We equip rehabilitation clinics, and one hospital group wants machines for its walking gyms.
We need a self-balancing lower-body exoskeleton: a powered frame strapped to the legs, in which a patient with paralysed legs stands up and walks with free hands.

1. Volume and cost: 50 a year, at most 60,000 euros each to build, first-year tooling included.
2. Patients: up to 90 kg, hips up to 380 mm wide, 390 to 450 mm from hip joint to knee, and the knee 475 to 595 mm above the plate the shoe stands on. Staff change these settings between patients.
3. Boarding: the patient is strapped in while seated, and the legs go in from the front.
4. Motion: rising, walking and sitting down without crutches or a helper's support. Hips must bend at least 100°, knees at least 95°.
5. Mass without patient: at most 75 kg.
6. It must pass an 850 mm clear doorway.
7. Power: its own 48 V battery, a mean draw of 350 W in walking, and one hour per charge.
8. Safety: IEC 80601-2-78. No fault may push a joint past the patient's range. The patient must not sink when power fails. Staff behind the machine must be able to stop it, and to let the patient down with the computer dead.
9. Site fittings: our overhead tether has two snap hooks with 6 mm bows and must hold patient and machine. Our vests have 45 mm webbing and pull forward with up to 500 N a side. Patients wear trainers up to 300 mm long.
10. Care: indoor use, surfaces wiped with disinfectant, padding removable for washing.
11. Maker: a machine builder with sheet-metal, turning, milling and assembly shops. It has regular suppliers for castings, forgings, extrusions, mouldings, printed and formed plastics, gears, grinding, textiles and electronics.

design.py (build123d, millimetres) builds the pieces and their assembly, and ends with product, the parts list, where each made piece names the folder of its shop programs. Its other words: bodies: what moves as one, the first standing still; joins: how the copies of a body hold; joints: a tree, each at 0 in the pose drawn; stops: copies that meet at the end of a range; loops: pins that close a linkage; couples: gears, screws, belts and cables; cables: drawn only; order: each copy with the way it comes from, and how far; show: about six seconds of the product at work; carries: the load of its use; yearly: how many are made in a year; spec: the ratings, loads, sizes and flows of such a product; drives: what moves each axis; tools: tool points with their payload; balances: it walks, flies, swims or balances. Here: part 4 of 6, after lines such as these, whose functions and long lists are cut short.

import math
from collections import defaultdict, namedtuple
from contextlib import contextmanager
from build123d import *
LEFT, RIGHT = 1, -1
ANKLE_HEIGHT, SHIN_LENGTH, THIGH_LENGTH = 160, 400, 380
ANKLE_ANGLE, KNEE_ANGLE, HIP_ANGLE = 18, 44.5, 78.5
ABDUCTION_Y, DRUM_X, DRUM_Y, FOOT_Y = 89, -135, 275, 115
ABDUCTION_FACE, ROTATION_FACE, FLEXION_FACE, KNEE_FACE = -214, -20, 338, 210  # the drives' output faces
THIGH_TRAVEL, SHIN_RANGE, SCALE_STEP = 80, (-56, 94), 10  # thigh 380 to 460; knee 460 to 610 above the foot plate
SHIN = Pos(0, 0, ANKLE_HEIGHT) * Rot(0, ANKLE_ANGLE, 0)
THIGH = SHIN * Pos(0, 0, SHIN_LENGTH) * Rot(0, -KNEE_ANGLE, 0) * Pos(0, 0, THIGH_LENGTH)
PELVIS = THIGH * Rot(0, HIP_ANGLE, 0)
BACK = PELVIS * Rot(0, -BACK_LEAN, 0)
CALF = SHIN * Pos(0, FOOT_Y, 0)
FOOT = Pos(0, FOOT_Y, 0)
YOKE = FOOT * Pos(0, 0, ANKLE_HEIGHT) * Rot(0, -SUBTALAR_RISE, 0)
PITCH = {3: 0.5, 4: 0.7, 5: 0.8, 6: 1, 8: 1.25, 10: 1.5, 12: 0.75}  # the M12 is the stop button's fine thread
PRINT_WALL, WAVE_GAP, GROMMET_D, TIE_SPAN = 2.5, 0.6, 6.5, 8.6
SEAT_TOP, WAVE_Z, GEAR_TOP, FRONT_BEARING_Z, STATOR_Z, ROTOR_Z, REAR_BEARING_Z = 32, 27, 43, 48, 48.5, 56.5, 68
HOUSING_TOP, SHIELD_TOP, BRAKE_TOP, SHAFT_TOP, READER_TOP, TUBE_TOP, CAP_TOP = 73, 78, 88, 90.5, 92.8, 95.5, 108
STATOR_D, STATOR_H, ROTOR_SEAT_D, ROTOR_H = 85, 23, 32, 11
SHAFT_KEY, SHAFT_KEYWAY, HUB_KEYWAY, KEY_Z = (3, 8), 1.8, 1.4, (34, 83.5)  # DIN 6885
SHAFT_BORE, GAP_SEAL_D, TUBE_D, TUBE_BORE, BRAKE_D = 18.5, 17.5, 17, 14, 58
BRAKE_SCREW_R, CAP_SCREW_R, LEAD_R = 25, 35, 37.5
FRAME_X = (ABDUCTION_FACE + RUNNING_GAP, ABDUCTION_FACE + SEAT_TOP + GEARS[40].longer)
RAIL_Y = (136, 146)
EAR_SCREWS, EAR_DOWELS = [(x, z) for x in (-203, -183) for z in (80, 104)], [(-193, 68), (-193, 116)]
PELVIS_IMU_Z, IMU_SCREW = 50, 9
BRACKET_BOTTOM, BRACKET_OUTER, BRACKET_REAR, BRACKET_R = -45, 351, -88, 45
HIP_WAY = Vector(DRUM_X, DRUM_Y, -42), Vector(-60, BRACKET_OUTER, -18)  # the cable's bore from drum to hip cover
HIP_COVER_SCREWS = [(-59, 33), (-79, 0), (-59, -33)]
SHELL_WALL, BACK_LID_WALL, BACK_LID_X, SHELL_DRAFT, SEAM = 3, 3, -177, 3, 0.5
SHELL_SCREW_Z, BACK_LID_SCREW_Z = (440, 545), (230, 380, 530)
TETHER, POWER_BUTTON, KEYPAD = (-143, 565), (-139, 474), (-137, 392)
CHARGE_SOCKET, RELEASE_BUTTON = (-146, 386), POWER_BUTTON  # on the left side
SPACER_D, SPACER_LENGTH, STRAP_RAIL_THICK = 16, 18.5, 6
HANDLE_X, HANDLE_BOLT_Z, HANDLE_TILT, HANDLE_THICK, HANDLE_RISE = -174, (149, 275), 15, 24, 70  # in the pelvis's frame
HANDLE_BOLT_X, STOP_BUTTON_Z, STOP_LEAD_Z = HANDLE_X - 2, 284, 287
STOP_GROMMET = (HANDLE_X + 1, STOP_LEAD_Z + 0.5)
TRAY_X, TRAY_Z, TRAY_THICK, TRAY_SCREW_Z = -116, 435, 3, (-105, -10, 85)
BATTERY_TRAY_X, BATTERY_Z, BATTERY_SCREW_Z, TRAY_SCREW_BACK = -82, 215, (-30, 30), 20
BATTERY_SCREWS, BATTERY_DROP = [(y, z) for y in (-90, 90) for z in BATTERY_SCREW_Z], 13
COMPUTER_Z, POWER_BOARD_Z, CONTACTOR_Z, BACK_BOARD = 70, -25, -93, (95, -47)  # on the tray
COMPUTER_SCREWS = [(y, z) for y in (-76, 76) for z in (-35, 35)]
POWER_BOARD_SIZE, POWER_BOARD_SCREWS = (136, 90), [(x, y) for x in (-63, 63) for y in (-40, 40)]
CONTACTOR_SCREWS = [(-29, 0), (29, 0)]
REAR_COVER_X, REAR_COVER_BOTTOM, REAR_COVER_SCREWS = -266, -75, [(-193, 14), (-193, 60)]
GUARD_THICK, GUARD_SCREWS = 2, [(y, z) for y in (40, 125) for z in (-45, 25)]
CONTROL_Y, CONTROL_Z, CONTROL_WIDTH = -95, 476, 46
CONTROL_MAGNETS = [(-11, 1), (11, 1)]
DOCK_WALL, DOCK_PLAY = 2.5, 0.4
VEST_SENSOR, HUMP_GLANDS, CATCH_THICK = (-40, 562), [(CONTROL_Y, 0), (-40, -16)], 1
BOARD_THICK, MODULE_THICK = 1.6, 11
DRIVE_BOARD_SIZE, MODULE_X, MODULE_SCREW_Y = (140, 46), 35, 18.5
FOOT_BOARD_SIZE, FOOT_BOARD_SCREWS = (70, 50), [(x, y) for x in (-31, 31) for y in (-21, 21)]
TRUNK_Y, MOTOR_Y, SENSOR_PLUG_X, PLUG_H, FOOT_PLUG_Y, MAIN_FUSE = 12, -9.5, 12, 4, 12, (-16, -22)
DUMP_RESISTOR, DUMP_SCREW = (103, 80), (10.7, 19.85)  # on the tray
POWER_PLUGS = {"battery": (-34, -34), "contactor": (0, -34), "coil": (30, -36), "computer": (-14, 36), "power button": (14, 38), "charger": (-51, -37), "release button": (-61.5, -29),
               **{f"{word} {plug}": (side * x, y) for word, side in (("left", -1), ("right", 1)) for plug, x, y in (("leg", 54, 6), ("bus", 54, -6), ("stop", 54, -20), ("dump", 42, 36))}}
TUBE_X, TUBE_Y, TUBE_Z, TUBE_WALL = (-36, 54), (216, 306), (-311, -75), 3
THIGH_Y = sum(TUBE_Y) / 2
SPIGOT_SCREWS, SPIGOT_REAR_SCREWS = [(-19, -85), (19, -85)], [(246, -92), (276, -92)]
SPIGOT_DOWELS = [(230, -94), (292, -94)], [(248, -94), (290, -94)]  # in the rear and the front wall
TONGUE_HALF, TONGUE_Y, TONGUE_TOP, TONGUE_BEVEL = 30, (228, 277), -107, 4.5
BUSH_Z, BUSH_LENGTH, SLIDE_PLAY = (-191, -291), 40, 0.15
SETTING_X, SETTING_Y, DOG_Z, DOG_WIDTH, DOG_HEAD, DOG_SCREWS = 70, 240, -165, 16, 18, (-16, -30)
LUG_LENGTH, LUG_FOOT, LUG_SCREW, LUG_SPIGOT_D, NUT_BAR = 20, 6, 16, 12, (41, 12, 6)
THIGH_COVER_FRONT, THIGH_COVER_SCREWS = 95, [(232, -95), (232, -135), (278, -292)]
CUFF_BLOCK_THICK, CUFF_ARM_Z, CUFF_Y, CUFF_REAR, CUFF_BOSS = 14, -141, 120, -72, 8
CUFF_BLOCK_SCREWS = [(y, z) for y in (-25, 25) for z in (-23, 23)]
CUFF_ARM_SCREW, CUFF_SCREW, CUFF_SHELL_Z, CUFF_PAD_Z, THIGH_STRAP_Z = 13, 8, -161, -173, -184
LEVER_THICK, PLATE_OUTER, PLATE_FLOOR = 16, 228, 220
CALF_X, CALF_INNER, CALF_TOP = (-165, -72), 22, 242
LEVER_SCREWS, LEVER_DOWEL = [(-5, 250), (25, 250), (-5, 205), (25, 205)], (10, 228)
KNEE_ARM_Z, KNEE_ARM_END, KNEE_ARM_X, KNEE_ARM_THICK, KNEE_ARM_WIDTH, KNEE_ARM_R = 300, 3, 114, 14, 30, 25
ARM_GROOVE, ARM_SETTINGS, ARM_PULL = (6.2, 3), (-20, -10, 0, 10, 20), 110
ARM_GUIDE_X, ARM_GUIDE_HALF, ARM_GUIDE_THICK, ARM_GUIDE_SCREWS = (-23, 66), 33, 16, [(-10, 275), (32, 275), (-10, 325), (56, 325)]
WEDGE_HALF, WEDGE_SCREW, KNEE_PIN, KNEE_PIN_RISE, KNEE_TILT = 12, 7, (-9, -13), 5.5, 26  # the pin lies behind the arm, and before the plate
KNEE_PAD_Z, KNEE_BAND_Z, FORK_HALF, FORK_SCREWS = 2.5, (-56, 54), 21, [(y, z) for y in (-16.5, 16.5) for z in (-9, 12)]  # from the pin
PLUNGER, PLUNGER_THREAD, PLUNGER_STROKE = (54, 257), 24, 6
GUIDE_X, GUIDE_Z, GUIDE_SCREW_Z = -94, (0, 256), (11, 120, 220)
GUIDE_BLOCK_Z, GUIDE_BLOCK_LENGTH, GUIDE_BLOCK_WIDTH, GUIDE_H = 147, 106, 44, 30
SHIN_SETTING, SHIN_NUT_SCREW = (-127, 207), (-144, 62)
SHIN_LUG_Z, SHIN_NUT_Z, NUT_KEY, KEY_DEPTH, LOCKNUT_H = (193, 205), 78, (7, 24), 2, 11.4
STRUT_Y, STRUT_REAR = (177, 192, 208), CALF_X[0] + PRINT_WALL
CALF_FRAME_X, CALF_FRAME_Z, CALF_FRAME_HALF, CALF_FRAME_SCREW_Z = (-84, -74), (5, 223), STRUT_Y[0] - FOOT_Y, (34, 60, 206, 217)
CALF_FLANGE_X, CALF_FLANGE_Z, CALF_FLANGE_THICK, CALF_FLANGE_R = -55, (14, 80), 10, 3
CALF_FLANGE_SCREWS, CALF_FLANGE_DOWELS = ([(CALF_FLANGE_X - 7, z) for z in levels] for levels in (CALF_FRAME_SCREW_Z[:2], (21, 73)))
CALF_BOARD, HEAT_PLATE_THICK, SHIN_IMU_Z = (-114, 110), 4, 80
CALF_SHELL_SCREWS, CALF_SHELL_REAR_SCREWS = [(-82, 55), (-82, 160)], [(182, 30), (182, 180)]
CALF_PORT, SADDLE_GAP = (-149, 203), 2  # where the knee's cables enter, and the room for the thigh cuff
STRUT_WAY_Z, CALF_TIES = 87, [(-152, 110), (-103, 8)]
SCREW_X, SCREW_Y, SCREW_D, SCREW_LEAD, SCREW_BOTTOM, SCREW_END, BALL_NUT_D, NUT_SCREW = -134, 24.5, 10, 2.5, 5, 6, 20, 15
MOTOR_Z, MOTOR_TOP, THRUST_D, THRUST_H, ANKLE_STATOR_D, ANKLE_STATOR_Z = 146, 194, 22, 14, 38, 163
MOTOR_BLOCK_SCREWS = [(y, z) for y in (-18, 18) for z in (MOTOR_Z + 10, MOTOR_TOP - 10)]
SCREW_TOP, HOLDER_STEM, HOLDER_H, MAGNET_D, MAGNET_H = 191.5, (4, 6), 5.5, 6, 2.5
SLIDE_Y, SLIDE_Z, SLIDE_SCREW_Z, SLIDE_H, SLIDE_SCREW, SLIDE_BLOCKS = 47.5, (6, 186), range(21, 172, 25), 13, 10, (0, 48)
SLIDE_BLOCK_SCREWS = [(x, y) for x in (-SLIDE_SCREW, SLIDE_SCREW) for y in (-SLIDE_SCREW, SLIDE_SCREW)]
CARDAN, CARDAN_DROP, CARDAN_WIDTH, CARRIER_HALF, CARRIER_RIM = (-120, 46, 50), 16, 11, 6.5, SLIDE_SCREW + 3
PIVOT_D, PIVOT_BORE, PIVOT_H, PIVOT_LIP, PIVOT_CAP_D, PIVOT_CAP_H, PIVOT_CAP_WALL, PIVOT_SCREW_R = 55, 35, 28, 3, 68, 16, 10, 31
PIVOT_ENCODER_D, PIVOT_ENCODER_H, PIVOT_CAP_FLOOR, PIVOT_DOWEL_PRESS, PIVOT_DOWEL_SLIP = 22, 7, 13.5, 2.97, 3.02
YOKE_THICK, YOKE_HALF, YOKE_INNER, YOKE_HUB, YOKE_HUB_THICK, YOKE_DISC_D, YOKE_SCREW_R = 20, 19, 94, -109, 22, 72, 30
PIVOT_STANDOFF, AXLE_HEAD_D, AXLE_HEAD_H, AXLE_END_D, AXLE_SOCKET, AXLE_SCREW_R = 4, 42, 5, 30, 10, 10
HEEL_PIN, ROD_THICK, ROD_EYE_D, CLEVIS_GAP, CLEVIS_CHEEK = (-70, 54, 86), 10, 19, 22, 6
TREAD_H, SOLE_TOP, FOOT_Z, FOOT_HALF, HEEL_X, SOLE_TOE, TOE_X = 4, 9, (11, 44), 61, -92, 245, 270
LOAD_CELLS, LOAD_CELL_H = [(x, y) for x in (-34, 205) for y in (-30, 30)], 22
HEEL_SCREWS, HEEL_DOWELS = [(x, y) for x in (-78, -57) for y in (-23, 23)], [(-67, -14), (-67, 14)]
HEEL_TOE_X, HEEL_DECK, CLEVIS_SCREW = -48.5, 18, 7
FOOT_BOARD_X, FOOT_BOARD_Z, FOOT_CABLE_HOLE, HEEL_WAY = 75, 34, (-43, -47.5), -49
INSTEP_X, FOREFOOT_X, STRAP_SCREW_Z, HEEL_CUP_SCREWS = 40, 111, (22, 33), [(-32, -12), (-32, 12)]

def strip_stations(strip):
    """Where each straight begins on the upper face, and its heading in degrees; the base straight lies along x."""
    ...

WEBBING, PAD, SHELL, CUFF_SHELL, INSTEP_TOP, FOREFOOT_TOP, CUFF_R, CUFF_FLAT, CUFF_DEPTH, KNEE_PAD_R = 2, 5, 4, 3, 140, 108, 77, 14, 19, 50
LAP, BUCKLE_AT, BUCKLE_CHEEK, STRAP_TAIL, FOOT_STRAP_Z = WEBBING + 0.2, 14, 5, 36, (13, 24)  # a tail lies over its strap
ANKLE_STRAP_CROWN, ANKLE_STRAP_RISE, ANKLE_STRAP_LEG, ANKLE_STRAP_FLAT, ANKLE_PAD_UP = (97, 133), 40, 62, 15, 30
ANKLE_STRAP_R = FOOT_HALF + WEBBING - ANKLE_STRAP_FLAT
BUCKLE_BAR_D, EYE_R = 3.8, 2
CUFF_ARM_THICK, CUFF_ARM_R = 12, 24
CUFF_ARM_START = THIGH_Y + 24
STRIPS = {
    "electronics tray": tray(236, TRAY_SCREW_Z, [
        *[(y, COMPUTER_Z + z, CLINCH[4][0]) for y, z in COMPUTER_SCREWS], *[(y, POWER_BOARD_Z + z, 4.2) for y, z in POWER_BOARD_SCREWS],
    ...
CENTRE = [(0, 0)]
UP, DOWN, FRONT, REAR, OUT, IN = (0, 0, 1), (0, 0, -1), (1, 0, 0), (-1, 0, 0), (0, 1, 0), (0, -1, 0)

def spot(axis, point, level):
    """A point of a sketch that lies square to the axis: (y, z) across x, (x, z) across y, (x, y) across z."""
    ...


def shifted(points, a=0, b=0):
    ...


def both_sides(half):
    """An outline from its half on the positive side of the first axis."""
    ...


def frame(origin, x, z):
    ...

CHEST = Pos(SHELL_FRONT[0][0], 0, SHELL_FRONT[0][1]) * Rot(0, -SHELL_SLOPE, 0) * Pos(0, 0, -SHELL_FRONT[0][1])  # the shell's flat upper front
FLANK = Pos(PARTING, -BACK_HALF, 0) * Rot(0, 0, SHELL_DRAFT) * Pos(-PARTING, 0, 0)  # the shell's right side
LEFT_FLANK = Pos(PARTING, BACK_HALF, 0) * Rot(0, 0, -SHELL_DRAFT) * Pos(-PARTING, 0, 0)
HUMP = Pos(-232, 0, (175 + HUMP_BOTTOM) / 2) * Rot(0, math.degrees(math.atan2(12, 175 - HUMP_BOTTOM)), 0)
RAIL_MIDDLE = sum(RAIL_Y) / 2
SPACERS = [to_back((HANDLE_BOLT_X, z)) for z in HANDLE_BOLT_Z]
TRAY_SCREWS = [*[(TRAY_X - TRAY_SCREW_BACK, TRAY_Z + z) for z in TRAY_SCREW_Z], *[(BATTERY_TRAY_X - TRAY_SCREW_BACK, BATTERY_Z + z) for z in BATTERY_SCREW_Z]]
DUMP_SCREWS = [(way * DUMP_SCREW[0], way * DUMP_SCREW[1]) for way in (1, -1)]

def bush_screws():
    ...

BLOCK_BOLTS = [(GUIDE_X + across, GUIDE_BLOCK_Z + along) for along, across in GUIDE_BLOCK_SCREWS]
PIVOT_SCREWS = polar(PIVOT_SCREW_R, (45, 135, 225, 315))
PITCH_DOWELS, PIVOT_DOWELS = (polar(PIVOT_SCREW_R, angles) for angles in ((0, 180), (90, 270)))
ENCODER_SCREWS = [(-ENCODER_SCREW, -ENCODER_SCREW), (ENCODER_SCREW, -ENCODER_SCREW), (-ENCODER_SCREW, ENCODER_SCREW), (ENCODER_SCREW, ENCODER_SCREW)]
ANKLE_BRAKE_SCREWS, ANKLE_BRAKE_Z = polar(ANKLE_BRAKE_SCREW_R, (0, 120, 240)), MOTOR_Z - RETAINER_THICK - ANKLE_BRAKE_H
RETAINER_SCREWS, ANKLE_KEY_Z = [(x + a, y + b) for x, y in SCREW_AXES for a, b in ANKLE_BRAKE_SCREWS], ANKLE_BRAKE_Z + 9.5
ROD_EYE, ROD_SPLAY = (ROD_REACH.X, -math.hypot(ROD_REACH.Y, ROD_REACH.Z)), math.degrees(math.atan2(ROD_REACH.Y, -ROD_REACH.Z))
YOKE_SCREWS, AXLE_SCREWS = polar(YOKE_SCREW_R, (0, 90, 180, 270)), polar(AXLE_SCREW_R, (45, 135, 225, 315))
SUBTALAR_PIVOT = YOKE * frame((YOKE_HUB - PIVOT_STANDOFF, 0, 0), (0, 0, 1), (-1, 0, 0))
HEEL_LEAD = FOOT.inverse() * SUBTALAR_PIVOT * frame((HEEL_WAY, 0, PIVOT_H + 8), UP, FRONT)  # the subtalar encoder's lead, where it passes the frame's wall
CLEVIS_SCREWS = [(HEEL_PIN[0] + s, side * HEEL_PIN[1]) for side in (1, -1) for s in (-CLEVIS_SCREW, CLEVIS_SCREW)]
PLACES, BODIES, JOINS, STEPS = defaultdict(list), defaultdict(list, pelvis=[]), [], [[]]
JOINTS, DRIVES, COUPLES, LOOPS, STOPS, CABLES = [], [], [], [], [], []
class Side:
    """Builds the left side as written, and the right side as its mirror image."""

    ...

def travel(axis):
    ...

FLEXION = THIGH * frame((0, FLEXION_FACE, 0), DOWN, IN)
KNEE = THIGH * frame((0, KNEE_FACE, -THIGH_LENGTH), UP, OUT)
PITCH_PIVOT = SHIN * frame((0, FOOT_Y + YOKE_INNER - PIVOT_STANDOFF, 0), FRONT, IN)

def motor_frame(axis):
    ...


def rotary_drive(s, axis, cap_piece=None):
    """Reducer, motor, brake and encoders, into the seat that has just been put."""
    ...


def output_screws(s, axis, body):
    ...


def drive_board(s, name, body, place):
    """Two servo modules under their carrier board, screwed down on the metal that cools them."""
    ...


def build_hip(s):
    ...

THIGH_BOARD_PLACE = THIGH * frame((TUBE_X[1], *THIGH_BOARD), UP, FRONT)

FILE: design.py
def build_thigh(s):
    tube = s.put("Thigh tube*", "thigh", THIGH)
    s.clinch(5, tube, "thigh", [THIGH * frame((TUBE_X[0] + TUBE_WALL, *at), UP, FRONT) for at in shifted(CUFF_BLOCK_SCREWS, THIGH_Y, CUFF_ARM_Z)], (0, 0, 10), (120, 0, 0))
    bush = lambda z: s.place("Slide bush", "thigh", THIGH * frame((0, THIGH_Y, z), FRONT, OUT))
    s.step([bush(BUSH_Z[0])], THIGH, (0, 0, -180))
    with s.group("lower bush", THIGH, (0, 0, -180)):
        s.step([bush(BUSH_Z[1])])
        s.put("Nut bar", "thigh", THIGH * frame((TUBE_X[1] - TUBE_WALL - 0.02, SETTING_Y, BUSH_Z[1]), OUT, FRONT), UP)
    s.screws("Button screw M6x16", "thigh", THIGH, "y", bush_screws(), TUBE_Y[1], -1)
    with s.group("knee barrel", THIGH, DOWN):
        s.put("Knee barrel", "lower thigh", KNEE)
        rotary_drive(s, "knee", "Knee cap*")
    dog = s.put("Setting dog", "lower thigh", THIGH * Pos(0, SETTING_Y, DOG_Z), FRONT)
    s.screws("Cap screw M5x16", "lower thigh", THIGH, "x", [(SETTING_Y, DOG_Z + z) for z in DOG_SCREWS], TONGUE_HALF + 8, -1)
    setting = THIGH * Pos(SETTING_X, SETTING_Y, BUSH_Z[1])
    s.put("Setting lug", "thigh", THIGH * Pos(0, SETTING_Y, BUSH_Z[1]), FRONT)
    s.screws("Cap screw M5x16", "thigh", THIGH, "x", [(SETTING_Y + y, BUSH_Z[1]) for y in (-LUG_SCREW, LUG_SCREW)], TUBE_X[1] + LUG_FOOT, -1)
    s.put("Wave washer M10", "thigh", setting * Pos(0, 0, LUG_LENGTH / 2), FRONT)
    s.put("Locknut M10", "thigh screw", setting * Pos(0, 0, LUG_LENGTH / 2 + WAVE_GAP), FRONT)
    screw, = s.screws("Setting screw M10x150", "thigh screw", setting, "z", CENTRE, -LUG_LENGTH / 2, 1)
    s.joint("thigh length", "thigh", "lower thigh", THIGH * Pos(0, sum(TONGUE_Y) / 2, BUSH_Z[1]), DOWN, "slide", range=[0, THIGH_TRAVEL], after=seated(s))
    length_screw(s, "thigh", "thigh", setting, 1, (0, THIGH_TRAVEL), dog, screw, [[dog, tube], [dog, tube]])
    with s.group("hip barrel", THIGH, UP):
        barrel = s.put("Hip barrel*", "thigh", FLEXION)
        s.stops("flexion", s.last("Hip bracket*"), barrel)
        hip_cap = rotary_drive(s, "flexion", "Hip cap")
    for y, way in zip(TUBE_Y, (1, -1)):
        s.screws("Button screw M6x16", "thigh", THIGH, "y", SPIGOT_SCREWS, y, way)
    s.screws("Button screw M6x16", "thigh", THIGH, "x", SPIGOT_REAR_SCREWS, TUBE_X[0], 1)
    for dowels, x, way in zip(SPIGOT_DOWELS, TUBE_X, (1, -1)):
        s.screws("Dowel 8x16", "thigh", THIGH, "x", dowels, x, way, join=(barrel, "press"))
    drive_board(s, "thigh board", "thigh", THIGH_BOARD_PLACE)
    s.put("Thigh cover*", "thigh", THIGH, FRONT)
    s.screws("Cap screw M3x8", "thigh", THIGH, "x", THIGH_COVER_SCREWS, TUBE_X[1] + 5, -1)
    s.put("Hip pad", "thigh", THIGH * Pos(0, FLEXION_FACE - CAP_TOP - 5, 0), IN, join=(hip_cap, "glue"))  # like all pads it is held by self-adhesive hook-and-loop tape
    block = THIGH * Pos(TUBE_X[0], THIGH_Y, CUFF_ARM_Z)
    s.put("Cuff block", "thigh", block, REAR)
    s.screws("Cap screw M5x12", "thigh", block, "x", CUFF_BLOCK_SCREWS, -7, 1)
    arm_face = TUBE_X[0] - CUFF_BLOCK_THICK - CUFF_ARM_THICK
    behind = lambda x, z: THIGH * frame((x, CUFF_Y, z), IN, REAR)
    with s.group("cuff", THIGH, REAR):
        s.put("Cuff arm", "thigh", THIGH * frame((arm_face, CUFF_ARM_START, CUFF_ARM_Z), IN, REAR))
        shell = s.put("Cuff shell", "thigh", behind(CUFF_REAR, CUFF_SHELL_Z), DOWN, turn="z")
        s.screws("Countersunk screw M4x16", "thigh", THIGH, "x", [(CUFF_Y + y, CUFF_ARM_Z) for y in (-CUFF_SCREW, CUFF_SCREW)], CUFF_REAR + CUFF_SHELL, -1)
    s.screws("Button screw M6x25", "thigh", THIGH, "x", [(THIGH_Y + y, CUFF_ARM_Z) for y in (-CUFF_ARM_SCREW, CUFF_ARM_SCREW)], arm_face, 1)
    return shell, behind


def on_straight(name, index, along):
    """A buckle's place on one straight of a strap."""
    start, heading = strip_stations(STRIPS[name])[index]
    return Pos(start.X, 0, start.Y) * Rot(0, -heading, 0) * Pos(along, 0, 0)


def strap_thigh(s, shell, behind):
    pad = s.wrap("Cuff pad", "thigh", behind(CUFF_REAR + CUFF_SHELL, CUFF_PAD_Z), (shell, "glue"))
    place = behind(CUFF_REAR - WEBBING, THIGH_STRAP_Z)
    strap = s.wrap("Thigh strap", "thigh", place, (pad, "sew"))
    s.wrap("Thigh buckle", "thigh", place * on_straight("thigh strap", -2, CUFF_FLAT - BUCKLE_CHEEK), (strap, "clamp"))


def seated(s):
    """Lengths are set with the foot off the floor."""
    return {s.name("flexion"): 36, s.name("knee"): 36}


def length_screw(s, link, on, place, way, span, nut, screw, stops):
    """A self-locking M10 screw, turned with a hex key, sets a link's length; a wave washer under its locknut keeps it from creeping."""
    s.joint(f"{link} screw", on, f"{link} screw", place, (0, 0, way * s.hand), range=[360 * end / PITCH[10] for end in span], holds_by=[screw, nut], after=seated(s))
    COUPLES.append({"follows": s.name(f"{link} length"), "drive": s.name(f"{link} screw"), "ratio": PITCH[10] / 360, "between": [nut, screw]})
    STOPS.extend({"joint": s.name(f"{link} length"), "at": at, "between": pair} for at, pair in zip(span, stops))


ANKLE_AXES = {1: ("outer", "ankle pitch", "subtalar", 90, 180, 150), -1: ("inner", "subtalar", "ankle pitch", 45, 80, 200)}  # motor, its axis, the other axis, rated, peak, speed
CALF_BOARD_PLACE = CALF * frame((CALF_BOARD[0], -CALF_FRAME_HALF - HEAT_PLATE_THICK, CALF_BOARD[1]), UP, IN)


def ankle_actuator(s, side, block, brake):
    """Ball screw, carrier, cardan and rod, up through the motor block; then its motor and encoder."""
    word, axis, other, rated, peak, speed = ANKLE_AXES[side]
    rotor, carrier, cardan, rod = (f"{word} {part}" for part in ("ankle rotor", "carrier", "cardan", "rod"))
    spindle, pin = CALF * Pos(SCREW_X, side * SCREW_Y, 0), CALF * Pos(CARDAN[0], side * CARDAN[1], CARDAN[2])
    cross, heel = pin * Pos(0, 0, -CARDAN_DROP), FOOT * Pos(HEEL_PIN[0], side * HEEL_PIN[1], HEEL_PIN[2])
    link = cross * Rot(side * ROD_SPLAY, 0, 0)
    with s.group(f"{word} actuator", CALF, DOWN):
        slider = s.put(f"Nut carrier {Side(side * s.hand).word}", carrier, CALF * frame((CARDAN[0], 0, CARDAN[2]), FRONT, (0, side, 0)))
        with s.group(f"{word} rod", CALF, DOWN):
            bow = s.put("Ankle rod", rod, link)
            eye, _ = s.unit([("Spherical bearing ring", rod), ("Spherical bearing ball", "foot", heel * Rot(90, 0, 0))], link * frame((ROD_EYE[0], 0, ROD_EYE[1]), FRONT, OUT), UP)
            s.put("Cardan block", cardan, pin, UP)
            s.screws("Dowel 5x22", rod, link, "x", CENTRE, -11, 1, join=(bow, "press"))
        s.screws("Dowel 6x24", carrier, pin, "y", CENTRE, side * (CARDAN_WIDTH / 2 + 6), -side, join=(slider, "press"))
        screw, nut = s.unit([("Ball screw", rotor), ("Ball nut", carrier, spindle * Pos(0, 0, CARDAN[2] + CARRIER_HALF))], spindle, UP)
        s.put("Key 3x3x8", rotor, spindle * Pos(SCREW_D / 2 - SHAFT_KEYWAY, 0, ANKLE_KEY_Z), (10, 0, 0), (0, 0, 80))
        s.screws("Button screw M4x16", carrier, spindle, "z", [(-NUT_SCREW, 0), (NUT_SCREW, 0)], CARDAN[2] + CARRIER_HALF + 5, -1)
        s.put("Thin nut M8", rotor, spindle * Pos(0, 0, SCREW_BOTTOM + SCREW_END - 4), DOWN, join=(screw, "glue"))  # keeps the ball nut on its screw while the rod is off
    stator = s.put("Ankle stator", "lower shin", spindle * Pos(0, 0, ANKLE_STATOR_Z), UP, join=(block, "glue"))
    magnets = s.put("Ankle rotor", rotor, spindle * Pos(0, 0, MOTOR_Z + THRUST_H), UP, join=(screw, "glue"))
    s.put("Thin nut M8", rotor, spindle * Pos(0, 0, MOTOR_Z + THRUST_H + 26), UP, join=(magnets, "glue"))  # clamps rotor and bearing; bonded, because the screw turns both ways
    holder = s.put("Magnet holder", rotor, spindle * Pos(0, 0, SCREW_TOP), UP, join=(screw, "glue"))
    s.put("Encoder magnet", rotor, spindle * Pos(0, 0, SCREW_TOP + HOLDER_H - MAGNET_H), UP, join=(holder, "glue"))
    s.put("Ankle motor encoder", "lower shin", spindle * Pos(0, 0, MOTOR_TOP), UP)
    s.screws("Cap screw M3x10", "lower shin", spindle, "z", ENCODER_SCREWS, MOTOR_TOP + 3, -1)
    JOINS.extend([[eye, bow, "press"], [brake, screw, "glue"]])
    s.joint(carrier, "lower shin", carrier, CALF * Pos(CALF_FRAME_X[0] - 5, side * SLIDE_Y, CARDAN[2]), UP, "slide")
    s.joint(cardan, carrier, cardan, pin, OUT)
    s.joint(rod, cardan, rod, cross, FRONT)
    s.joint(rotor, "lower shin", rotor, spindle * Pos(0, 0, MOTOR_Z + THRUST_H / 2), UP)
    LOOPS.append({"between": [s.name(rod), s.name("foot")], "type": "ball", "at": s.point(heel), "axis": s.way(heel, OUT)})
    COUPLES.append({"follows": s.name(rotor), "drive": s.name(carrier), "ratio": -s.hand * 360 / SCREW_LEAD, "between": [screw, nut], "unit": True})
    DRIVES.append({"joint": s.name(axis), "by": [stator, magnets], "rated": rated, "peak": peak, "speed": speed, "with": s.name(other), "brake": True})


def build_actuators(s):
    rear, front = CALF_FRAME_X
    wall = s.put("Calf frame*", "lower shin", CALF)
    for side in (1, -1):
        rail = CALF * frame((rear, side * SLIDE_Y, SLIDE_Z[0]), UP, REAR)
        _, *runners = s.unit([("Slide rail", "lower shin"), *[("Slide block", f"{ANKLE_AXES[side][0]} carrier", rail * Pos(CARDAN[2] + z - SLIDE_Z[0], 0, 0)) for z in SLIDE_BLOCKS]], rail, UP)
        for screws, pushed in ((SLIDE_SCREW_Z[:3], runners), (SLIDE_SCREW_Z[3:5], runners[1:]), (SLIDE_SCREW_Z[5:], [])):
            s.screws("Cap screw M3x10", "lower shin", CALF, "x", [(side * SLIDE_Y, z) for z in screws], rear - 4, 1)
            STEPS[-1][-1].update({"aside": {runner: s.way(CALF, (0, 0, 58)) for runner in pushed}} if pushed else {})
    inertial_unit(s, "lower shin", CALF * frame((front - 4, 0, SHIN_IMU_Z), OUT, REAR), "Cap screw M3x6")
    with s.group("motor block", CALF, REAR):
        block, brakes = s.put("Motor block", "lower shin", CALF), {}
        for side in (1, -1):
            s.put("Thrust shim", "lower shin", CALF * Pos(SCREW_X, side * SCREW_Y, MOTOR_Z + THRUST_H), DOWN)
            s.unit([("Thrust bearing outer", "lower shin"), ("Thrust bearing inner", f"{ANKLE_AXES[side][0]} ankle rotor")], CALF * Pos(SCREW_X, side * SCREW_Y, MOTOR_Z), DOWN)
        s.put("Bearing retainer", "lower shin", CALF * Pos(0, 0, MOTOR_Z), DOWN)
        for side in (1, -1):
            place = CALF * Pos(SCREW_X, side * SCREW_Y, ANKLE_BRAKE_Z)
            _, brakes[side] = s.unit([("Ankle brake body", "lower shin"), ("Ankle brake disc", f"{ANKLE_AXES[side][0]} ankle rotor")], place, DOWN)
        s.screws("Cap screw M3x25", "lower shin", CALF, "z", RETAINER_SCREWS, ANKLE_BRAKE_Z, 1)
        for side in (1, -1):
            ankle_actuator(s, side, block, brakes[side])
    s.screws("Countersunk screw M5x20", "lower shin", CALF, "x", MOTOR_BLOCK_SCREWS, front, -1)
    s.put("Calf pad", "lower shin", CALF, FRONT, join=(wall, "glue"))
    for side in (1, -1):
        pattern = [(side * SLIDE_Y + y, CARDAN[2] + block + z) for block in SLIDE_BLOCKS for y, z in SLIDE_BLOCK_SCREWS]
        s.screws("Cap screw M3x10", f"{ANKLE_AXES[side][0]} carrier", CALF, "x", pattern, rear - SLIDE_H - 6, 1)


def inertial_unit(s, body, place, screw):
    s.put("Inertial unit", body, place, UP)
    s.screws(screw, body, place, "z", [(-IMU_SCREW, 0), (IMU_SCREW, 0)], 3, -1)


def pivot_bearing(s, housing, body, place):
    outer, _ = s.unit([("Pivot bearing outer", body), ("Pivot bearing inner", "yoke")], place, UP)
    JOINS.append([outer, housing, "press"])
    s.put("Pivot spacer", "yoke", place * Pos(0, 0, -PIVOT_STANDOFF), DOWN)


def pivot_axle(s, name, housing, body, place, yoke, thick, screw):
    """Four screws draw the axle's head onto the bearing's inner ring, and that onto the yoke; the cap holds the outer ring and the encoder."""
    axle = s.put("Pivot axle", "yoke", yoke, UP)
    s.screws(screw, "yoke", yoke, "z", AXLE_SCREWS, -PIVOT_STANDOFF - thick, 1)
    s.put("Encoder magnet", "yoke", place * Pos(0, 0, PIVOT_H + AXLE_HEAD_H - 2), UP, join=(axle, "glue"))
    seat_frame = place * Pos(0, 0, PIVOT_H) * Rot(0, 0, 90 if name == "pitch" else 180)
    s.screws("Dowel 3x10", body, seat_frame, "z", PIVOT_DOWELS, 5, -1, join=(housing, "press"))
    with s.group(f"{name} cap", place, UP):
        lid = s.put("Pivot cap", body, seat_frame)
        s.put("Pivot grommet", body, seat_frame * frame((PIVOT_CAP_D / 2 - PIVOT_CAP_WALL - 0.2, 0, 8), UP, FRONT), UP, join=(lid, "press"))
        s.put("Pivot encoder", body, seat_frame * Pos(0, 0, PIVOT_CAP_FLOOR - PIVOT_ENCODER_H), DOWN, join=(lid, "glue"))
    s.screws("Button screw M3x20", body, place, "z", PIVOT_SCREWS, PIVOT_H + PIVOT_CAP_H, -1)


FOOT_BOARD_PLACE = FOOT * frame((FOOT_BOARD_X, 0, FOOT_BOARD_Z), FRONT, DOWN)


def build_foot(s):
    top = FOOT_Z[1]
    foot = s.put("Foot frame", "foot", FOOT)
    for piece, at in zip(("Cord grommet", "Blind grommet"), both_sides([FOOT_CABLE_HOLE])):
        s.put(piece, "foot", FOOT * Pos(*at, top), UP, join=(foot, "snap"))
    s.put("Lead grommet", "foot", FOOT * HEEL_LEAD * Pos(0, 0, -STRAP_RAIL_THICK / 2), UP, join=(foot, "press"))
    s.step([s.place("Load cell", "foot", FOOT * Pos(x, y, SOLE_TOP)) for x, y in LOAD_CELLS], FOOT, DOWN)
    s.screws("Countersunk screw M6x20", "foot", FOOT, "z", LOAD_CELLS, top, -1)
    with s.group("heel", FOOT, UP):
        bracket = s.put("Heel bracket", "foot", SUBTALAR_PIVOT)
        s.screws("Dowel 6x16", "foot", FOOT, "z", HEEL_DOWELS, top - 8, 1, join=(bracket, "press"))
        pivot_bearing(s, bracket, "foot", SUBTALAR_PIVOT)
        s.stops("subtalar", bracket, s.put("Ankle yoke", "yoke", YOKE, FRONT, turn="x"))
        pivot_axle(s, "subtalar", bracket, "foot", SUBTALAR_PIVOT, SUBTALAR_PIVOT, YOKE_HUB_THICK, "Countersunk screw M6x25")
    s.screws("Cap screw M8x35", "foot", FOOT, "z", HEEL_SCREWS, top - HEEL_DECK, 1)
    for side in (1, -1):
        s.put("Heel clevis", "foot", FOOT * frame((HEEL_PIN[0], side * HEEL_PIN[1], HEEL_PIN[2]), (0, side, 0), UP), FRONT)
    s.screws("Cap screw M5x20", "foot", FOOT, "z", CLEVIS_SCREWS, top - 9, 1)
    s.put("Foot board", "foot", FOOT_BOARD_PLACE, UP)
    s.screws("Cap screw M3x8", "foot", FOOT_BOARD_PLACE, "z", FOOT_BOARD_SCREWS, BOARD_THICK, -1)
    with s.group("sole", FOOT, DOWN):
        sole = s.put("Sole plate", "foot", FOOT)
        s.put("Tread", "foot", FOOT, DOWN, join=(sole, "glue"))
        s.put("Sole gasket", "foot", FOOT, UP, join=(sole, "glue"))
    s.screws("Countersunk screw M6x12", "foot", FOOT, "z", LOAD_CELLS, TREAD_H, 1)
    s.put("Heel cup", "foot", FOOT, FRONT)
    s.screws("Countersunk screw M4x12", "foot", FOOT, "z", HEEL_CUP_SCREWS, top + 3, -1)

def strap_foot(s):
    """The red buckles lie on the inner side; the ankle's two straps are sewn to the instep's."""
    pairs = []
    for name, x, bottom, z, hand in zip(("Instep", "Forefoot"), (INSTEP_X, FOREFOOT_X), FOOT_STRAP_Z, STRAP_SCREW_Z, (-1, 1)):
        rising = lambda side: FOOT * frame((x, side * (FOOT_HALF + WEBBING), bottom), UP, (0, side, 0))
        long, carrier = f"{name.lower()} strap", s.put(f"{name} buckle strap", "foot", rising(-hand), FRONT if hand < 0 else UP)
        buckle = s.wrap("Foot buckle", "foot", rising(hand) * (on_straight(long, 1, BUCKLE_AT + BUCKLE_CHEEK) if hand < 0 else on_straight(long, -2, BUCKLE_CHEEK)), (carrier, "linked"))
        pairs.append((s.wrap(f"{name} strap", "foot", rising(hand), (buckle, "clamp")), carrier))
        for side in (1, -1):
            face = FOOT * frame((x, side * (FOOT_HALF + WEBBING), z), FRONT, (0, side, 0))
            s.put("Strap clamp", "foot", face, UP)
            s.screws("Button screw M5x12", "foot", face, "z", CENTRE, 2, -1)
    inner, outer = pairs[0]
    s.put("Instep pad", "foot", FOOT * frame((INSTEP_X, 0, INSTEP_TOP - WEBBING), OUT, UP), FRONT, join=(outer, "sew"))
    crown = FOOT * Pos(ANKLE_STRAP_CROWN[0], 0, ANKLE_STRAP_CROWN[1]) * Rot(0, -ANKLE_STRAP_RISE, 0)
    leaving = lambda side: crown * frame((-ANKLE_STRAP_LEG - ANKLE_STRAP_R - WEBBING, side * (FOOT_HALF + 2 * WEBBING), 0), FRONT, (0, side, 0))
    carrier = s.wrap("Ankle buckle strap", "foot", leaving(1), (outer, "sew"))
    s.put("Ankle pad", "foot", crown * frame((-2 * (WEBBING + EYE_R), 0, ANKLE_PAD_UP), OUT, FRONT), (0, 0, -3), (0, 80, 0), (0, 0, 120), join=(carrier, "sew"))
    strap = s.wrap("Ankle strap", "foot", leaving(-1), (inner, "sew"))
    s.wrap("Ankle buckle", "foot", leaving(-1) * on_straight("ankle strap", 1, ANKLE_STRAP_FLAT), (strap, "clamp"))


def build_lower_shin(s):
    inner, wall, _ = STRUT_Y
    strut = s.put("Ankle strut*", "lower shin", SHIN)
    pivot_bearing(s, strut, "lower shin", PITCH_PIVOT)
    rail = SHIN * frame((GUIDE_X, PLATE_FLOOR, GUIDE_Z[0]), UP, IN)
    s.unit([("Guide rail", "shin"), ("Guide block", "lower shin", rail * Pos(GUIDE_BLOCK_Z - GUIDE_Z[0], 0, 0))], rail, DOWN)
    s.screws("Cap screw M5x12", "lower shin", SHIN, "y", BLOCK_BOLTS, inner + 8, 1)
    setting = SHIN * Pos(*SHIN_SETTING, SHIN_LUG_Z[1])
    under_lug = SHIN * frame((*SHIN_SETTING, SHIN_LUG_Z[0]), FRONT, DOWN)
    s.put("Wave washer M10", "lower shin", under_lug, IN)
    collar = s.put("Locknut M10", "shin screw", under_lug * Pos(0, 0, WAVE_GAP), IN)
    nut = s.put("Shin nut", "shin", SHIN * frame((*SHIN_SETTING, SHIN_NUT_Z), FRONT, OUT), UP)
    screw, = s.screws("Setting screw M10x200", "shin screw", setting, "z", CENTRE, 0, -1)
    s.screws("Dowel 6x16", "lower shin", SHIN, "y", CALF_FLANGE_DOWELS, inner - 8, 1, join=(strut, "press"))
    with s.group("actuators", SHIN, IN):
        build_actuators(s)
    s.screws("Cap screw M5x16", "lower shin", SHIN, "y", CALF_FLANGE_SCREWS, inner - CALF_FLANGE_THICK + 5, 1)
    s.screws("Cap screw M5x20", "lower shin", SHIN, "y", [(sum(CALF_FRAME_X) / 2, z) for z in CALF_FRAME_SCREW_Z], wall - 6, -1)
    with s.group("foot", YOKE, (-14, 0, 0), (0, 0, -300)):
        build_foot(s)
    pivot_axle(s, "pitch", strut, "lower shin", PITCH_PIVOT, YOKE * frame((0, YOKE_INNER - PIVOT_STANDOFF, 0), FRONT, IN), YOKE_THICK, "Countersunk screw M6x25")
    outer = YOKE_INNER + YOKE_THICK
    s.put("Yoke cover", "yoke", YOKE * Pos(0, outer + 0.75, 0), OUT)
    s.screws("Button screw M3x8", "yoke", YOKE, "y", YOKE_SCREWS, outer + 1.5, -1)
    for side in (1, -1):
        s.screws("Button screw M6x35", "foot", FOOT, "y", [HEEL_PIN[::2]], side * (HEEL_PIN[1] + CLEVIS_GAP / 2 + CLEVIS_CHEEK), -side)
    strap_foot(s)
    plate = -CALF_FRAME_HALF - HEAT_PLATE_THICK
    cooler = s.put("Heat plate", "lower shin", CALF * Pos(0, plate + HEAT_PLATE_THICK / 2, 0), IN)
    s.screws("Cap screw M5x12", "lower shin", CALF, "y", [(sum(CALF_FRAME_X) / 2, z) for z in CALF_FRAME_SCREW_Z[::2]], plate, 1)
    drive_board(s, "calf board", "lower shin", CALF_BOARD_PLACE)
    for x, z in CALF_TIES:
        STEPS[-1].append({"put": [tie := s.place("Cable tie", "lower shin", CALF * frame((x, plate, z), FRONT, IN))], "in_place": "tied"})
        JOINS.append([tie, cooler, "tie"])
    s.put("Calf shell*", "lower shin", SHIN, (0, -200, 0))
    s.screws("Cap screw M3x8", "lower shin", CALF, "y", CALF_SHELL_SCREWS, plate - 4.5, 1)
    s.screws("Button screw M4x8", "lower shin", SHIN, "x", CALF_SHELL_REAR_SCREWS, CALF_X[0], 1)
    s.joint("ankle pitch", "lower shin", "yoke", PITCH_PIVOT * Pos(0, 0, PIVOT_H / 2), UP, range=travel("ankle pitch"))
    s.stops("ankle pitch", strut, s.last("Ankle yoke"))
    s.joint("subtalar", "yoke", "foot", SUBTALAR_PIVOT * Pos(0, 0, PIVOT_H / 2), DOWN, range=travel("subtalar"))
    return strut, setting, screw, collar, nut


def build_shin(s):
    inner = KNEE_FACE - LEVER_THICK
    plate = s.put("Shin plate*", "shin", SHIN)
    s.screws("Dowel 6x16", "shin", SHIN, "y", [LEVER_DOWEL], KNEE_FACE - 8, 1, join=(plate, "press"))
    with s.group("knee lever", SHIN, IN):
        lever = s.put("Knee lever*", "shin", SHIN)
        s.stops("knee", s.last("Knee barrel"), lever)
        s.put("Arm guide*", "shin", SHIN, OUT)
        s.screws("Cap screw M5x20", "shin", SHIN, "y", ARM_GUIDE_SCREWS, inner + 6, 1)
    s.screws("Cap screw M8x18", "shin", SHIN, "y", LEVER_SCREWS, inner + 8, 1)
    with s.group("lower shin", SHIN, IN):
        strut, setting, screw, collar, nut = build_lower_shin(s)
    s.screws("Button screw M6x16", "shin", SHIN, "y", [(GUIDE_X, z) for z in GUIDE_SCREW_Z], PLATE_OUTER, -1)
    s.screws("Button screw M6x20", "shin", SHIN, "y", [SHIN_NUT_SCREW], PLATE_OUTER, -1)
    s.joint("shin length", "shin", "lower shin", SHIN * Pos(GUIDE_X, PLATE_FLOOR - 10, GUIDE_BLOCK_Z), DOWN, "slide", range=list(SHIN_RANGE), after=seated(s))
    length_screw(s, "shin", "lower shin", setting, -1, SHIN_RANGE, nut, screw, [[strut, nut], [collar, nut]])
    return lever


def build_knee_support(s):
    """With the plunger pulled, the support is set in depth, or drawn right out to let the patient's leg in from the front."""
    wedge, middle = SHIN * Pos(KNEE_ARM_X, FOOT_Y, KNEE_ARM_Z), KNEE_FACE + KNEE_ARM_THICK / 2
    hinge = wedge * Pos(KNEE_PIN[0], 0, KNEE_PIN[1]) * Rot(0, -ANKLE_ANGLE, 0)
    ahead = lambda x, z: hinge * frame((x - KNEE_PIN_RISE, 0, z + KNEE_PAD_Z), OUT, FRONT)
    with s.group("knee support", SHIN, FRONT):
        lug = s.put("Knee wedge", "knee support", wedge)
        arm = s.put("Knee arm", "knee support", SHIN * frame((KNEE_ARM_END, KNEE_FACE + KNEE_ARM_THICK + 0.03, KNEE_ARM_Z), FRONT, OUT), FRONT)
        s.screws("Button screw M5x25", "knee support", wedge, "x", [(-WEDGE_SCREW, 0), (WEDGE_SCREW, 0)], KNEE_ARM_THICK, -1)
        with s.group("knee plate", hinge, REAR):
            s.put("Knee fork", "knee plate", hinge)
            plate = s.put("Knee plate", "knee plate", ahead(0, 0), DOWN, turn="z")
            s.screws("Countersunk screw M4x12", "knee plate", hinge, "x", FORK_SCREWS, -KNEE_PIN_RISE - SHELL, 1)
        s.screws("Dowel 6x40", "knee support", hinge, "y", CENTRE, -20, 1, join=(lug, "press"))
    s.joint("knee plate", "knee support", "knee plate", hinge, OUT, range=[0, KNEE_TILT], holds_by="load")  # the shin sets it; empty, it tips back onto its stop
    STOPS.extend({"joint": s.name("knee plate"), "at": end, "between": [plate, lug]} for end in (0, KNEE_TILT))
    plunger = SHIN * Pos(PLUNGER[0], middle, PLUNGER[1])
    body, pin = s.unit([("Plunger body", "shin"), ("Plunger pin", "plunger")], plunger, DOWN)
    s.joint("plunger", "shin", "plunger", plunger, DOWN, "slide", range=[0, PLUNGER_STROKE], holds_by=[body, pin])
    s.joint("knee support", "shin", "knee support", SHIN * Pos(PLUNGER[0], middle, KNEE_ARM_Z), FRONT, "slide", range=[ARM_SETTINGS[0], ARM_PULL], comes_out=True, holds_by=[pin, arm], after={s.name("plunger"): PLUNGER_STROKE})
    STOPS.append({"joint": s.name("knee support"), "at": ARM_SETTINGS[0], "between": [arm, s.last("Arm guide*")]})
    return plate, ahead


def strap_knee(s, plate, ahead):
    """Both bands close behind the calf."""
    pad = s.wrap("Knee pad", "knee plate", ahead(-SHELL, 0), (plate, "glue"))
    for z in KNEE_BAND_Z:
        band = s.wrap("Knee band", "knee plate", ahead(WEBBING, z), (pad, "sew"))
        s.wrap("Knee buckle", "knee plate", ahead(WEBBING, z) * on_straight("knee band", -2, STRIPS["knee band"].run[-3] / 2 - BUCKLE_CHEEK), (band, "clamp"))


def build_leg(s):
    build_hip(s)
    with s.group("thigh", PELVIS, (0, -10, 0), (400, 0, 0)):
        cuff = build_thigh(s)
    output_screws(s, "flexion", "hip bracket")
    cover = PELVIS * frame((0, FLEXION_FACE + 0.5, 0), FRONT, OUT)
    s.put("Hip cover*", "hip bracket", cover, UP)
    s.screws("Cap screw M3x10", "hip bracket", cover, "z", HIP_COVER_SCREWS, BRACKET_OUTER - FLEXION_FACE + 2.5, -1)
    with s.group("shin", SHIN, (0, -10, 0), (400, 0, 0)):
        lever = build_shin(s)
        support = build_knee_support(s)
    output_screws(s, "knee", "shin")
    s.put("Knee cushion", "shin", SHIN * frame((0, KNEE_FACE - LEVER_THICK, SHIN_LENGTH), FRONT, IN), (0, 0, 40), join=(lever, "glue"))
    return cuff, support


ON_TRAY = BACK * frame((TRAY_X - TRAY_THICK, 0, TRAY_Z), IN, REAR)
BACK_BOARD_PLACE = BACK * frame((TRAY_X - TRAY_THICK, BACK_BOARD[0], TRAY_Z + BACK_BOARD[1]), UP, REAR)
BATTERY_PLACE = BACK * frame((BATTERY_TRAY_X - TRAY_THICK, 0, BATTERY_Z - BATTERY_DROP), IN, REAR)
HANDLE = PELVIS * Pos(HANDLE_X, RAIL_Y[1] + SPACER_LENGTH + STRAP_RAIL_THICK, 0) * Rot(0, 0, HANDLE_TILT) * frame((0, 0, 0), UP, REAR)
CONTROL = BACK * Pos(BACK_LID_X - DOCK_WALL - CATCH_THICK, CONTROL_Y, CONTROL_Z)
VEST_SENSOR_PLACE = BACK * frame((BACK_LID_X - CATCH_THICK, *VEST_SENSOR), UP, REAR)
CHARGE_SOCKET_PLACE, RELEASE_BUTTON_PLACE = (BACK * LEFT_FLANK * frame(spot("y", at, 0), UP, OUT) for at in (CHARGE_SOCKET, RELEASE_BUTTON))
POWER_BOARD_PLACE = ON_TRAY * Pos(0, POWER_BOARD_Z, 8 - TRAY_THICK)
PELVIS_IMU = PELVIS * frame((FRAME_X[1], 0, PELVIS_IMU_Z), OUT, FRONT)


def build_back(left, right):
    s, sides = left, (left, right)
    with s.group("electronics tray", BACK, REAR):
        face = BACK * frame((TRAY_X, 0, TRAY_Z), OUT, FRONT)
        tray_copy = s.put("Electronics tray", "pelvis", face)
        posts = [s.place("Standoff M3x8", "pelvis", POWER_BOARD_PLACE * Pos(x, y, -8)) for x, y in POWER_BOARD_SCREWS]
        s.step(posts, POWER_BOARD_PLACE, DOWN)
        JOINS.extend([post, tray_copy, "press"] for post in posts)
        s.clinch(4, tray_copy, "pelvis", [face * Pos(y, z, 0) for y, z in shifted(COMPUTER_SCREWS, 0, COMPUTER_Z) + shifted(CONTACTOR_SCREWS, 0, CONTACTOR_Z)])
    with s.group("battery tray", BACK, FRONT):
        face = BACK * frame((BATTERY_TRAY_X, 0, BATTERY_Z), OUT, FRONT)
        s.clinch(5, s.put("Battery tray", "pelvis", face), "pelvis", [face * Pos(y, z, 0) for y, z in BATTERY_SCREWS])
    for side in sides:
        side.screws("Button screw M5x12", "pelvis", BACK, "y", TRAY_SCREWS, RAIL_Y[0] - TRAY_THICK, 1)
    s.put("Top bar", "pelvis", BACK * frame((TETHER[0], 0, TETHER[1]), FRONT, OUT), REAR)
    with s.group("back shell", BACK, FRONT):
        shell = s.put("Back shell", "pelvis", BACK)
        flank = lambda at: BACK * FLANK * frame((at[0], 0, at[1]), UP, IN)
        s.put("Keypad", "pelvis", flank(KEYPAD), UP, join=(shell, "glue"))
    for side in sides:
        side.screws("Button screw M4x10", "pelvis", BACK * CHEST, "x", [(RAIL_MIDDLE, z) for z in SHELL_SCREW_Z], 0, -1)
    s.put("Power button", "pelvis", flank(POWER_BUTTON), UP, join=(shell, "snap"))
    s.put("Charge socket", "pelvis", CHARGE_SOCKET_PLACE, UP, join=(shell, "snap"))
    s.put("Release button", "pelvis", RELEASE_BUTTON_PLACE, UP, join=(shell, "snap"))
    s.put("Back pad", "pelvis", BACK * CHEST, FRONT, join=(shell, "glue"))
    for side in sides:
        side.step([side.place("Spacer", "pelvis", BACK * frame((x, RAIL_Y[1], z), UP, OUT)) for x, z in SPACERS], BACK, OUT)
        side.put("Tether boss", "pelvis", BACK * frame((TETHER[0], RAIL_Y[1], TETHER[1]), UP, OUT), UP)
        side.put("Tether eye", "pelvis", BACK * Pos(TETHER[0], RAIL_Y[1] + SPACER_LENGTH, TETHER[1]) * Rot(0, 8, 0) * frame((0, 0, 0), UP, OUT), UP)
        rail = side.put("Strap rail", "pelvis", PELVIS * Pos(0, RAIL_Y[1] + SPACER_LENGTH + STRAP_RAIL_THICK / 2, 0), OUT)
        side.put("Lead grommet", "pelvis", PELVIS * frame(spot("y", STOP_GROMMET, RAIL_Y[1] + SPACER_LENGTH), UP, OUT), UP, join=(rail, "press"))
        with side.group("handle", PELVIS, OUT):
            side.put("Handle*", "pelvis", HANDLE)
            side.put("Stop button", "pelvis", HANDLE * frame((STOP_BUTTON_Z, HANDLE_RISE, 0), FRONT, OUT), UP)
        side.screws("Cap screw M8x45", "pelvis", PELVIS, "y", [(HANDLE_BOLT_X, z) for z in HANDLE_BOLT_Z], RAIL_Y[0], 1)
    s.put("Power board", "pelvis", POWER_BOARD_PLACE, UP)
    s.screws("Cap screw M3x8", "pelvis", POWER_BOARD_PLACE, "z", POWER_BOARD_SCREWS, BOARD_THICK, -1)
    for piece, z, pattern in (("Computer", COMPUTER_Z, COMPUTER_SCREWS), ("Contactor", CONTACTOR_Z, CONTACTOR_SCREWS)):
        s.put(piece, "pelvis", ON_TRAY * Pos(0, z, 0), UP)
        s.screws("Button screw M4x8", "pelvis", ON_TRAY * Pos(0, z, 0), "z", pattern, 3, -1)
    for side in sides:
        resistor = ON_TRAY * Pos(-side.hand * DUMP_RESISTOR[0], DUMP_RESISTOR[1], 0)
        s.put("Dump resistor", "pelvis", resistor, UP)
        s.screws("Cap screw M3x6", "pelvis", resistor, "z", DUMP_SCREWS, 2, -1)
        drive_board(side, "back board", "pelvis", BACK_BOARD_PLACE)
    s.put("Battery", "pelvis", BATTERY_PLACE, UP)
    s.screws("Button screw M5x10", "pelvis", BATTERY_PLACE, "z", shifted(BATTERY_SCREWS, 0, BATTERY_DROP), 4, -1)


def close_back(left, right):
    s, seats = left, [CONTROL * frame((0, *at), UP, REAR) for at in CONTROL_MAGNETS]
    with s.group("back lid", BACK, REAR):
        lid = s.put("Back lid", "pelvis", BACK)
        dock = s.put("Control dock", "pelvis", CONTROL, REAR, join=(lid, "glue"))
        catches = [s.put("Magnet plate", "pelvis", place * Pos(0, 0, -CATCH_THICK), UP, join=(base, "glue")) for place, base in zip((*seats, VEST_SENSOR_PLACE), (dock, dock, lid))]
        for at in HUMP_GLANDS:
            s.put("Cord grommet", "pelvis", BACK * HUMP * frame((0, *at), UP, REAR), UP, join=(lid, "snap"))
    for side in (left, right):
        side.screws("Button screw M4x10", "pelvis", BACK, "x", [(RAIL_MIDDLE, z) for z in BACK_LID_SCREW_Z], BACK_LID_X, 1)
    with s.group("hand control", BACK, (0, 0, 30), (-100, 0, 0)):
        control = s.put("Hand control", "pelvis", CONTROL)
        magnets = [s.put("Control magnet", "pelvis", place, DOWN, join=(control, "glue")) for place in seats]
        s.put("Control keys", "pelvis", CONTROL * frame((-34.5, 0, -56), (25, 0, -87), (-87, 0, -25)), UP, join=(control, "glue"))
    JOINS.extend([*pair, "magnet"] for pair in zip(magnets, catches))
    s.put("Vest sensor", "pelvis", VEST_SENSOR_PLACE, UP, join=(catches[2], "magnet"))
    for side in (left, right):
        side.put("Rear cover*", "pelvis", PELVIS, DOWN)
        side.screws("Cap screw M4x10", "pelvis", PELVIS, "z", REAR_COVER_SCREWS, REAR_COVER_BOTTOM + 5, 1)
    s.put("Rear guard", "pelvis", PELVIS * Pos(REAR_COVER_X, 0, 0), REAR)
    for side in (left, right):
        side.screws("Tapping screw 3.5x13", "pelvis", PELVIS, "x", GUARD_SCREWS, REAR_COVER_X - GUARD_THICK, 1)


SIDES = Side(LEFT), Side(RIGHT)


def build():
    pelvis = SIDES[0].put("Pelvis frame", "pelvis", PELVIS)
    inertial_unit(SIDES[0], "pelvis", PELVIS_IMU, "Cap screw M3x10")
    for s in SIDES:
        rotary_drive(s, "abduction", "Abduction cap")
        s.screws("Dowel 8x20", "pelvis", PELVIS, "y", EAR_DOWELS, RAIL_Y[1], -1, join=(pelvis, "press"))
        s.put("Back rail", "pelvis", BACK * Pos(0, RAIL_MIDDLE, 0), OUT)
        s.screws("Cap screw M6x20", "pelvis", PELVIS, "y", EAR_SCREWS, RAIL_Y[1], -1)
    build_back(*SIDES)
    supports = [build_leg(s) for s in SIDES]
    for s, (cuff, knee) in zip(SIDES, supports):
        strap_thigh(s, *cuff)
        strap_knee(s, *knee)
    close_back(*SIDES)


def copies(name, piece):
    return [place * piece for place in PLACES[name]]


build()


# ---- Cables
CORE_D, PHASE_D, ANKLE_PHASE_D, SIGNAL_D, FOOT_D, LEAD_D, SLEEVE_D, CORD_D, BATTERY_D = 4, 6, 5, 4, 4.5, 2.5, 14, 5, 5
TRUNK, MOTOR = [(CORE_D, -2.05, 1.2), (CORE_D, 2.05, 1.2), (SIGNAL_D, 0, -2.35)], [(PHASE_D, 0, 0), (SIGNAL_D, 0, -5.1)]
PLUG_Z = MODULE_THICK + BOARD_THICK + PLUG_H
TUBE_OFFSET, OVER_TUBE, MOTOR_BEND = 2.4, CAP_TOP - 7.2, STATOR_Z + STATOR_H + 23


def plug(end, kind, beyond=0, z=PLUG_Z):
    """Where a cable leaves a drive board's end; kind is 1 for the trunk and -1 for a motor."""
    return end * (DRIVE_BOARD_SIZE[0] / 2 + beyond), TRUNK_Y if kind > 0 else MOTOR_Y, z


def signal_plug(body, board, end, kind, *beyond):
    """Under each power plug lies the plug of its signal cable."""
    return body, board, *[plug(end, kind, b, MODULE_THICK - 2 + min(b, 20) / 8) for b in beyond]


def power_plug(name, rise, beside=0):
    x, y = POWER_PLUGS[name]
    return "pelvis", POWER_BOARD_PLACE, (x + beside, y, BOARD_THICK + rise), (x + beside, y, BOARD_THICK + 10)


def motor_cable(s, axis, body, board, end, beyond, *runs, side=1):
    """From a board's end to a drive: the phase cable goes through the end shield, the signal cable to encoders and brake."""
    motor = motor_frame(axis)
    reader = (body, motor, (LEAD_R + 6, side * 6, MOTOR_BEND - 3), (BRAKE_D / 2 - 1, side * 7, READER_TOP - 1))
    s.bundle(MOTOR, signal_plug(*board, end, -1, 0, beyond), reader, (*board, plug(end, -1), plug(end, -1, beyond)), *runs, (body, motor, (LEAD_R, 0, MOTOR_BEND), (LEAD_R, 0, STATOR_Z + STATOR_H)))
    s.cable(LEAD_D, (body, motor, (BRAKE_D / 2 - 1, side * 7, SHIELD_TOP + 6), (LEAD_R + 4, side * 6.5, MOTOR_BEND - 5)))


def wire_hip(s):
    drum, hip, back, thigh = motor_frame("rotation"), motor_frame("flexion"), ("pelvis", BACK_BOARD_PLACE), ("thigh", THIGH_BOARD_PLACE)
    bore = HIP_WAY[1] + (HIP_WAY[1] - HIP_WAY[0]) * 0.07
    motor_cable(s, "abduction", "pelvis", back, -1, 160, ("pelvis", PELVIS, (-116, ABDUCTION_Y, 72)))
    motor_cable(s, "rotation", "hip arm", back, 1, 19, ("pelvis", BACK, (-166, 76, 477), (-166, 76, 380), (-164, 86, 160)), ("pelvis", PELVIS, (-222, 86, 104), (-234, 104, 72)),
                ("hip arm", PELVIS, (-232, 155, 43), (-216, 196, 43)), ("hip arm", drum, (82, -7, 88)), side=-1)
    s.bundle(TRUNK, signal_plug(*back, -1, 1, 0, 25, 163), signal_plug(*thigh, 1, 1, 18, 0), (*back, plug(-1, 1), plug(-1, 1, 165)), ("pelvis", PELVIS, (-223, 100, 88)),
             ("hip arm", PELVIS, (-221, 152, 44), (-202, 196, 44)), ("hip arm", drum, (77, 5, 88), (42, 6, OVER_TUBE), (-TUBE_OFFSET, 0, OVER_TUBE)),
             ("hip bracket", PELVIS, HIP_WAY[0] + Vector(-1.5, -1.5, -0.5), bore, (TUBE_OFFSET, FLEXION_FACE + 19, 0)),
             ("thigh", hip, (-TUBE_OFFSET, 0, OVER_TUBE), (38, 8, OVER_TUBE), (72, 9, 94)), (*thigh, plug(1, 1, 18), plug(1, 1)))
    motor_cable(s, "flexion", "thigh", thigh, 1, 20, ("thigh", hip, (70, -6, 88)), side=-1)


def wire_knee(s):
    """A bight in the thigh tube pays out the 80 mm of the thigh's setting; another in the calf pays out for the shin's setting with the knee bent."""
    knee, thigh, calf = motor_frame("knee"), ("thigh", THIGH_BOARD_PLACE), ("lower shin", CALF_BOARD_PLACE)
    motor_cable(s, "knee", "lower thigh", thigh, -1, 19, ("thigh", THIGH, (34.5, 294, -254), (34.5, 294, -215), (34.5, 256, -215), (34.5, 256, -246), (39, 269, -268), (39, 269, -312)), ("lower thigh", knee, (40, -50, 86), (36, -30, 95)), side=-1)
    outlet = ("lower thigh", knee, (-21, 44, 91), (-38, 58, 91))
    loop = ("shin", SHIN, (2, 299, 298), (-36, 297, 254), (-110, 280, 228)), ("lower shin", SHIN, (-176, 226, 250), (CALF_PORT[0] - 6, 200, CALF_PORT[1]), (CALF_PORT[0], 180, CALF_PORT[1]))
    bight = ("lower shin", CALF, (CALF_PORT[0], 53, CALF_PORT[1] - 2), (CALF_PORT[0], 54, 130), (-121, 54, 130), (-118, 54, 196), (-104, 40, 213), (-104, -56, 213))
    s.bundle(TRUNK, signal_plug(*thigh, -1, 1, 0, 26), signal_plug(*calf, 1, 1, 33, 0), (*thigh, plug(-1, 1), plug(-1, 1, 26)),
             ("thigh", THIGH, (46.4, 258, -261), (46.4, 255, -217), (46.4, 281, -217), (46.4, 281, -248), (42.5, 284, -270), (42.5, 284, -312)),
             ("lower thigh", knee, (49, -36, 90), (50.5, -8, 89), (48, 20, 90), (20, 44, 90)), outlet, *loop[:1], loop[1][:-1], bight, (*calf, plug(1, 1, 33), plug(1, 1)))
    s.cable(SLEEVE_D, outlet, *loop, finish="#303236 fabric")
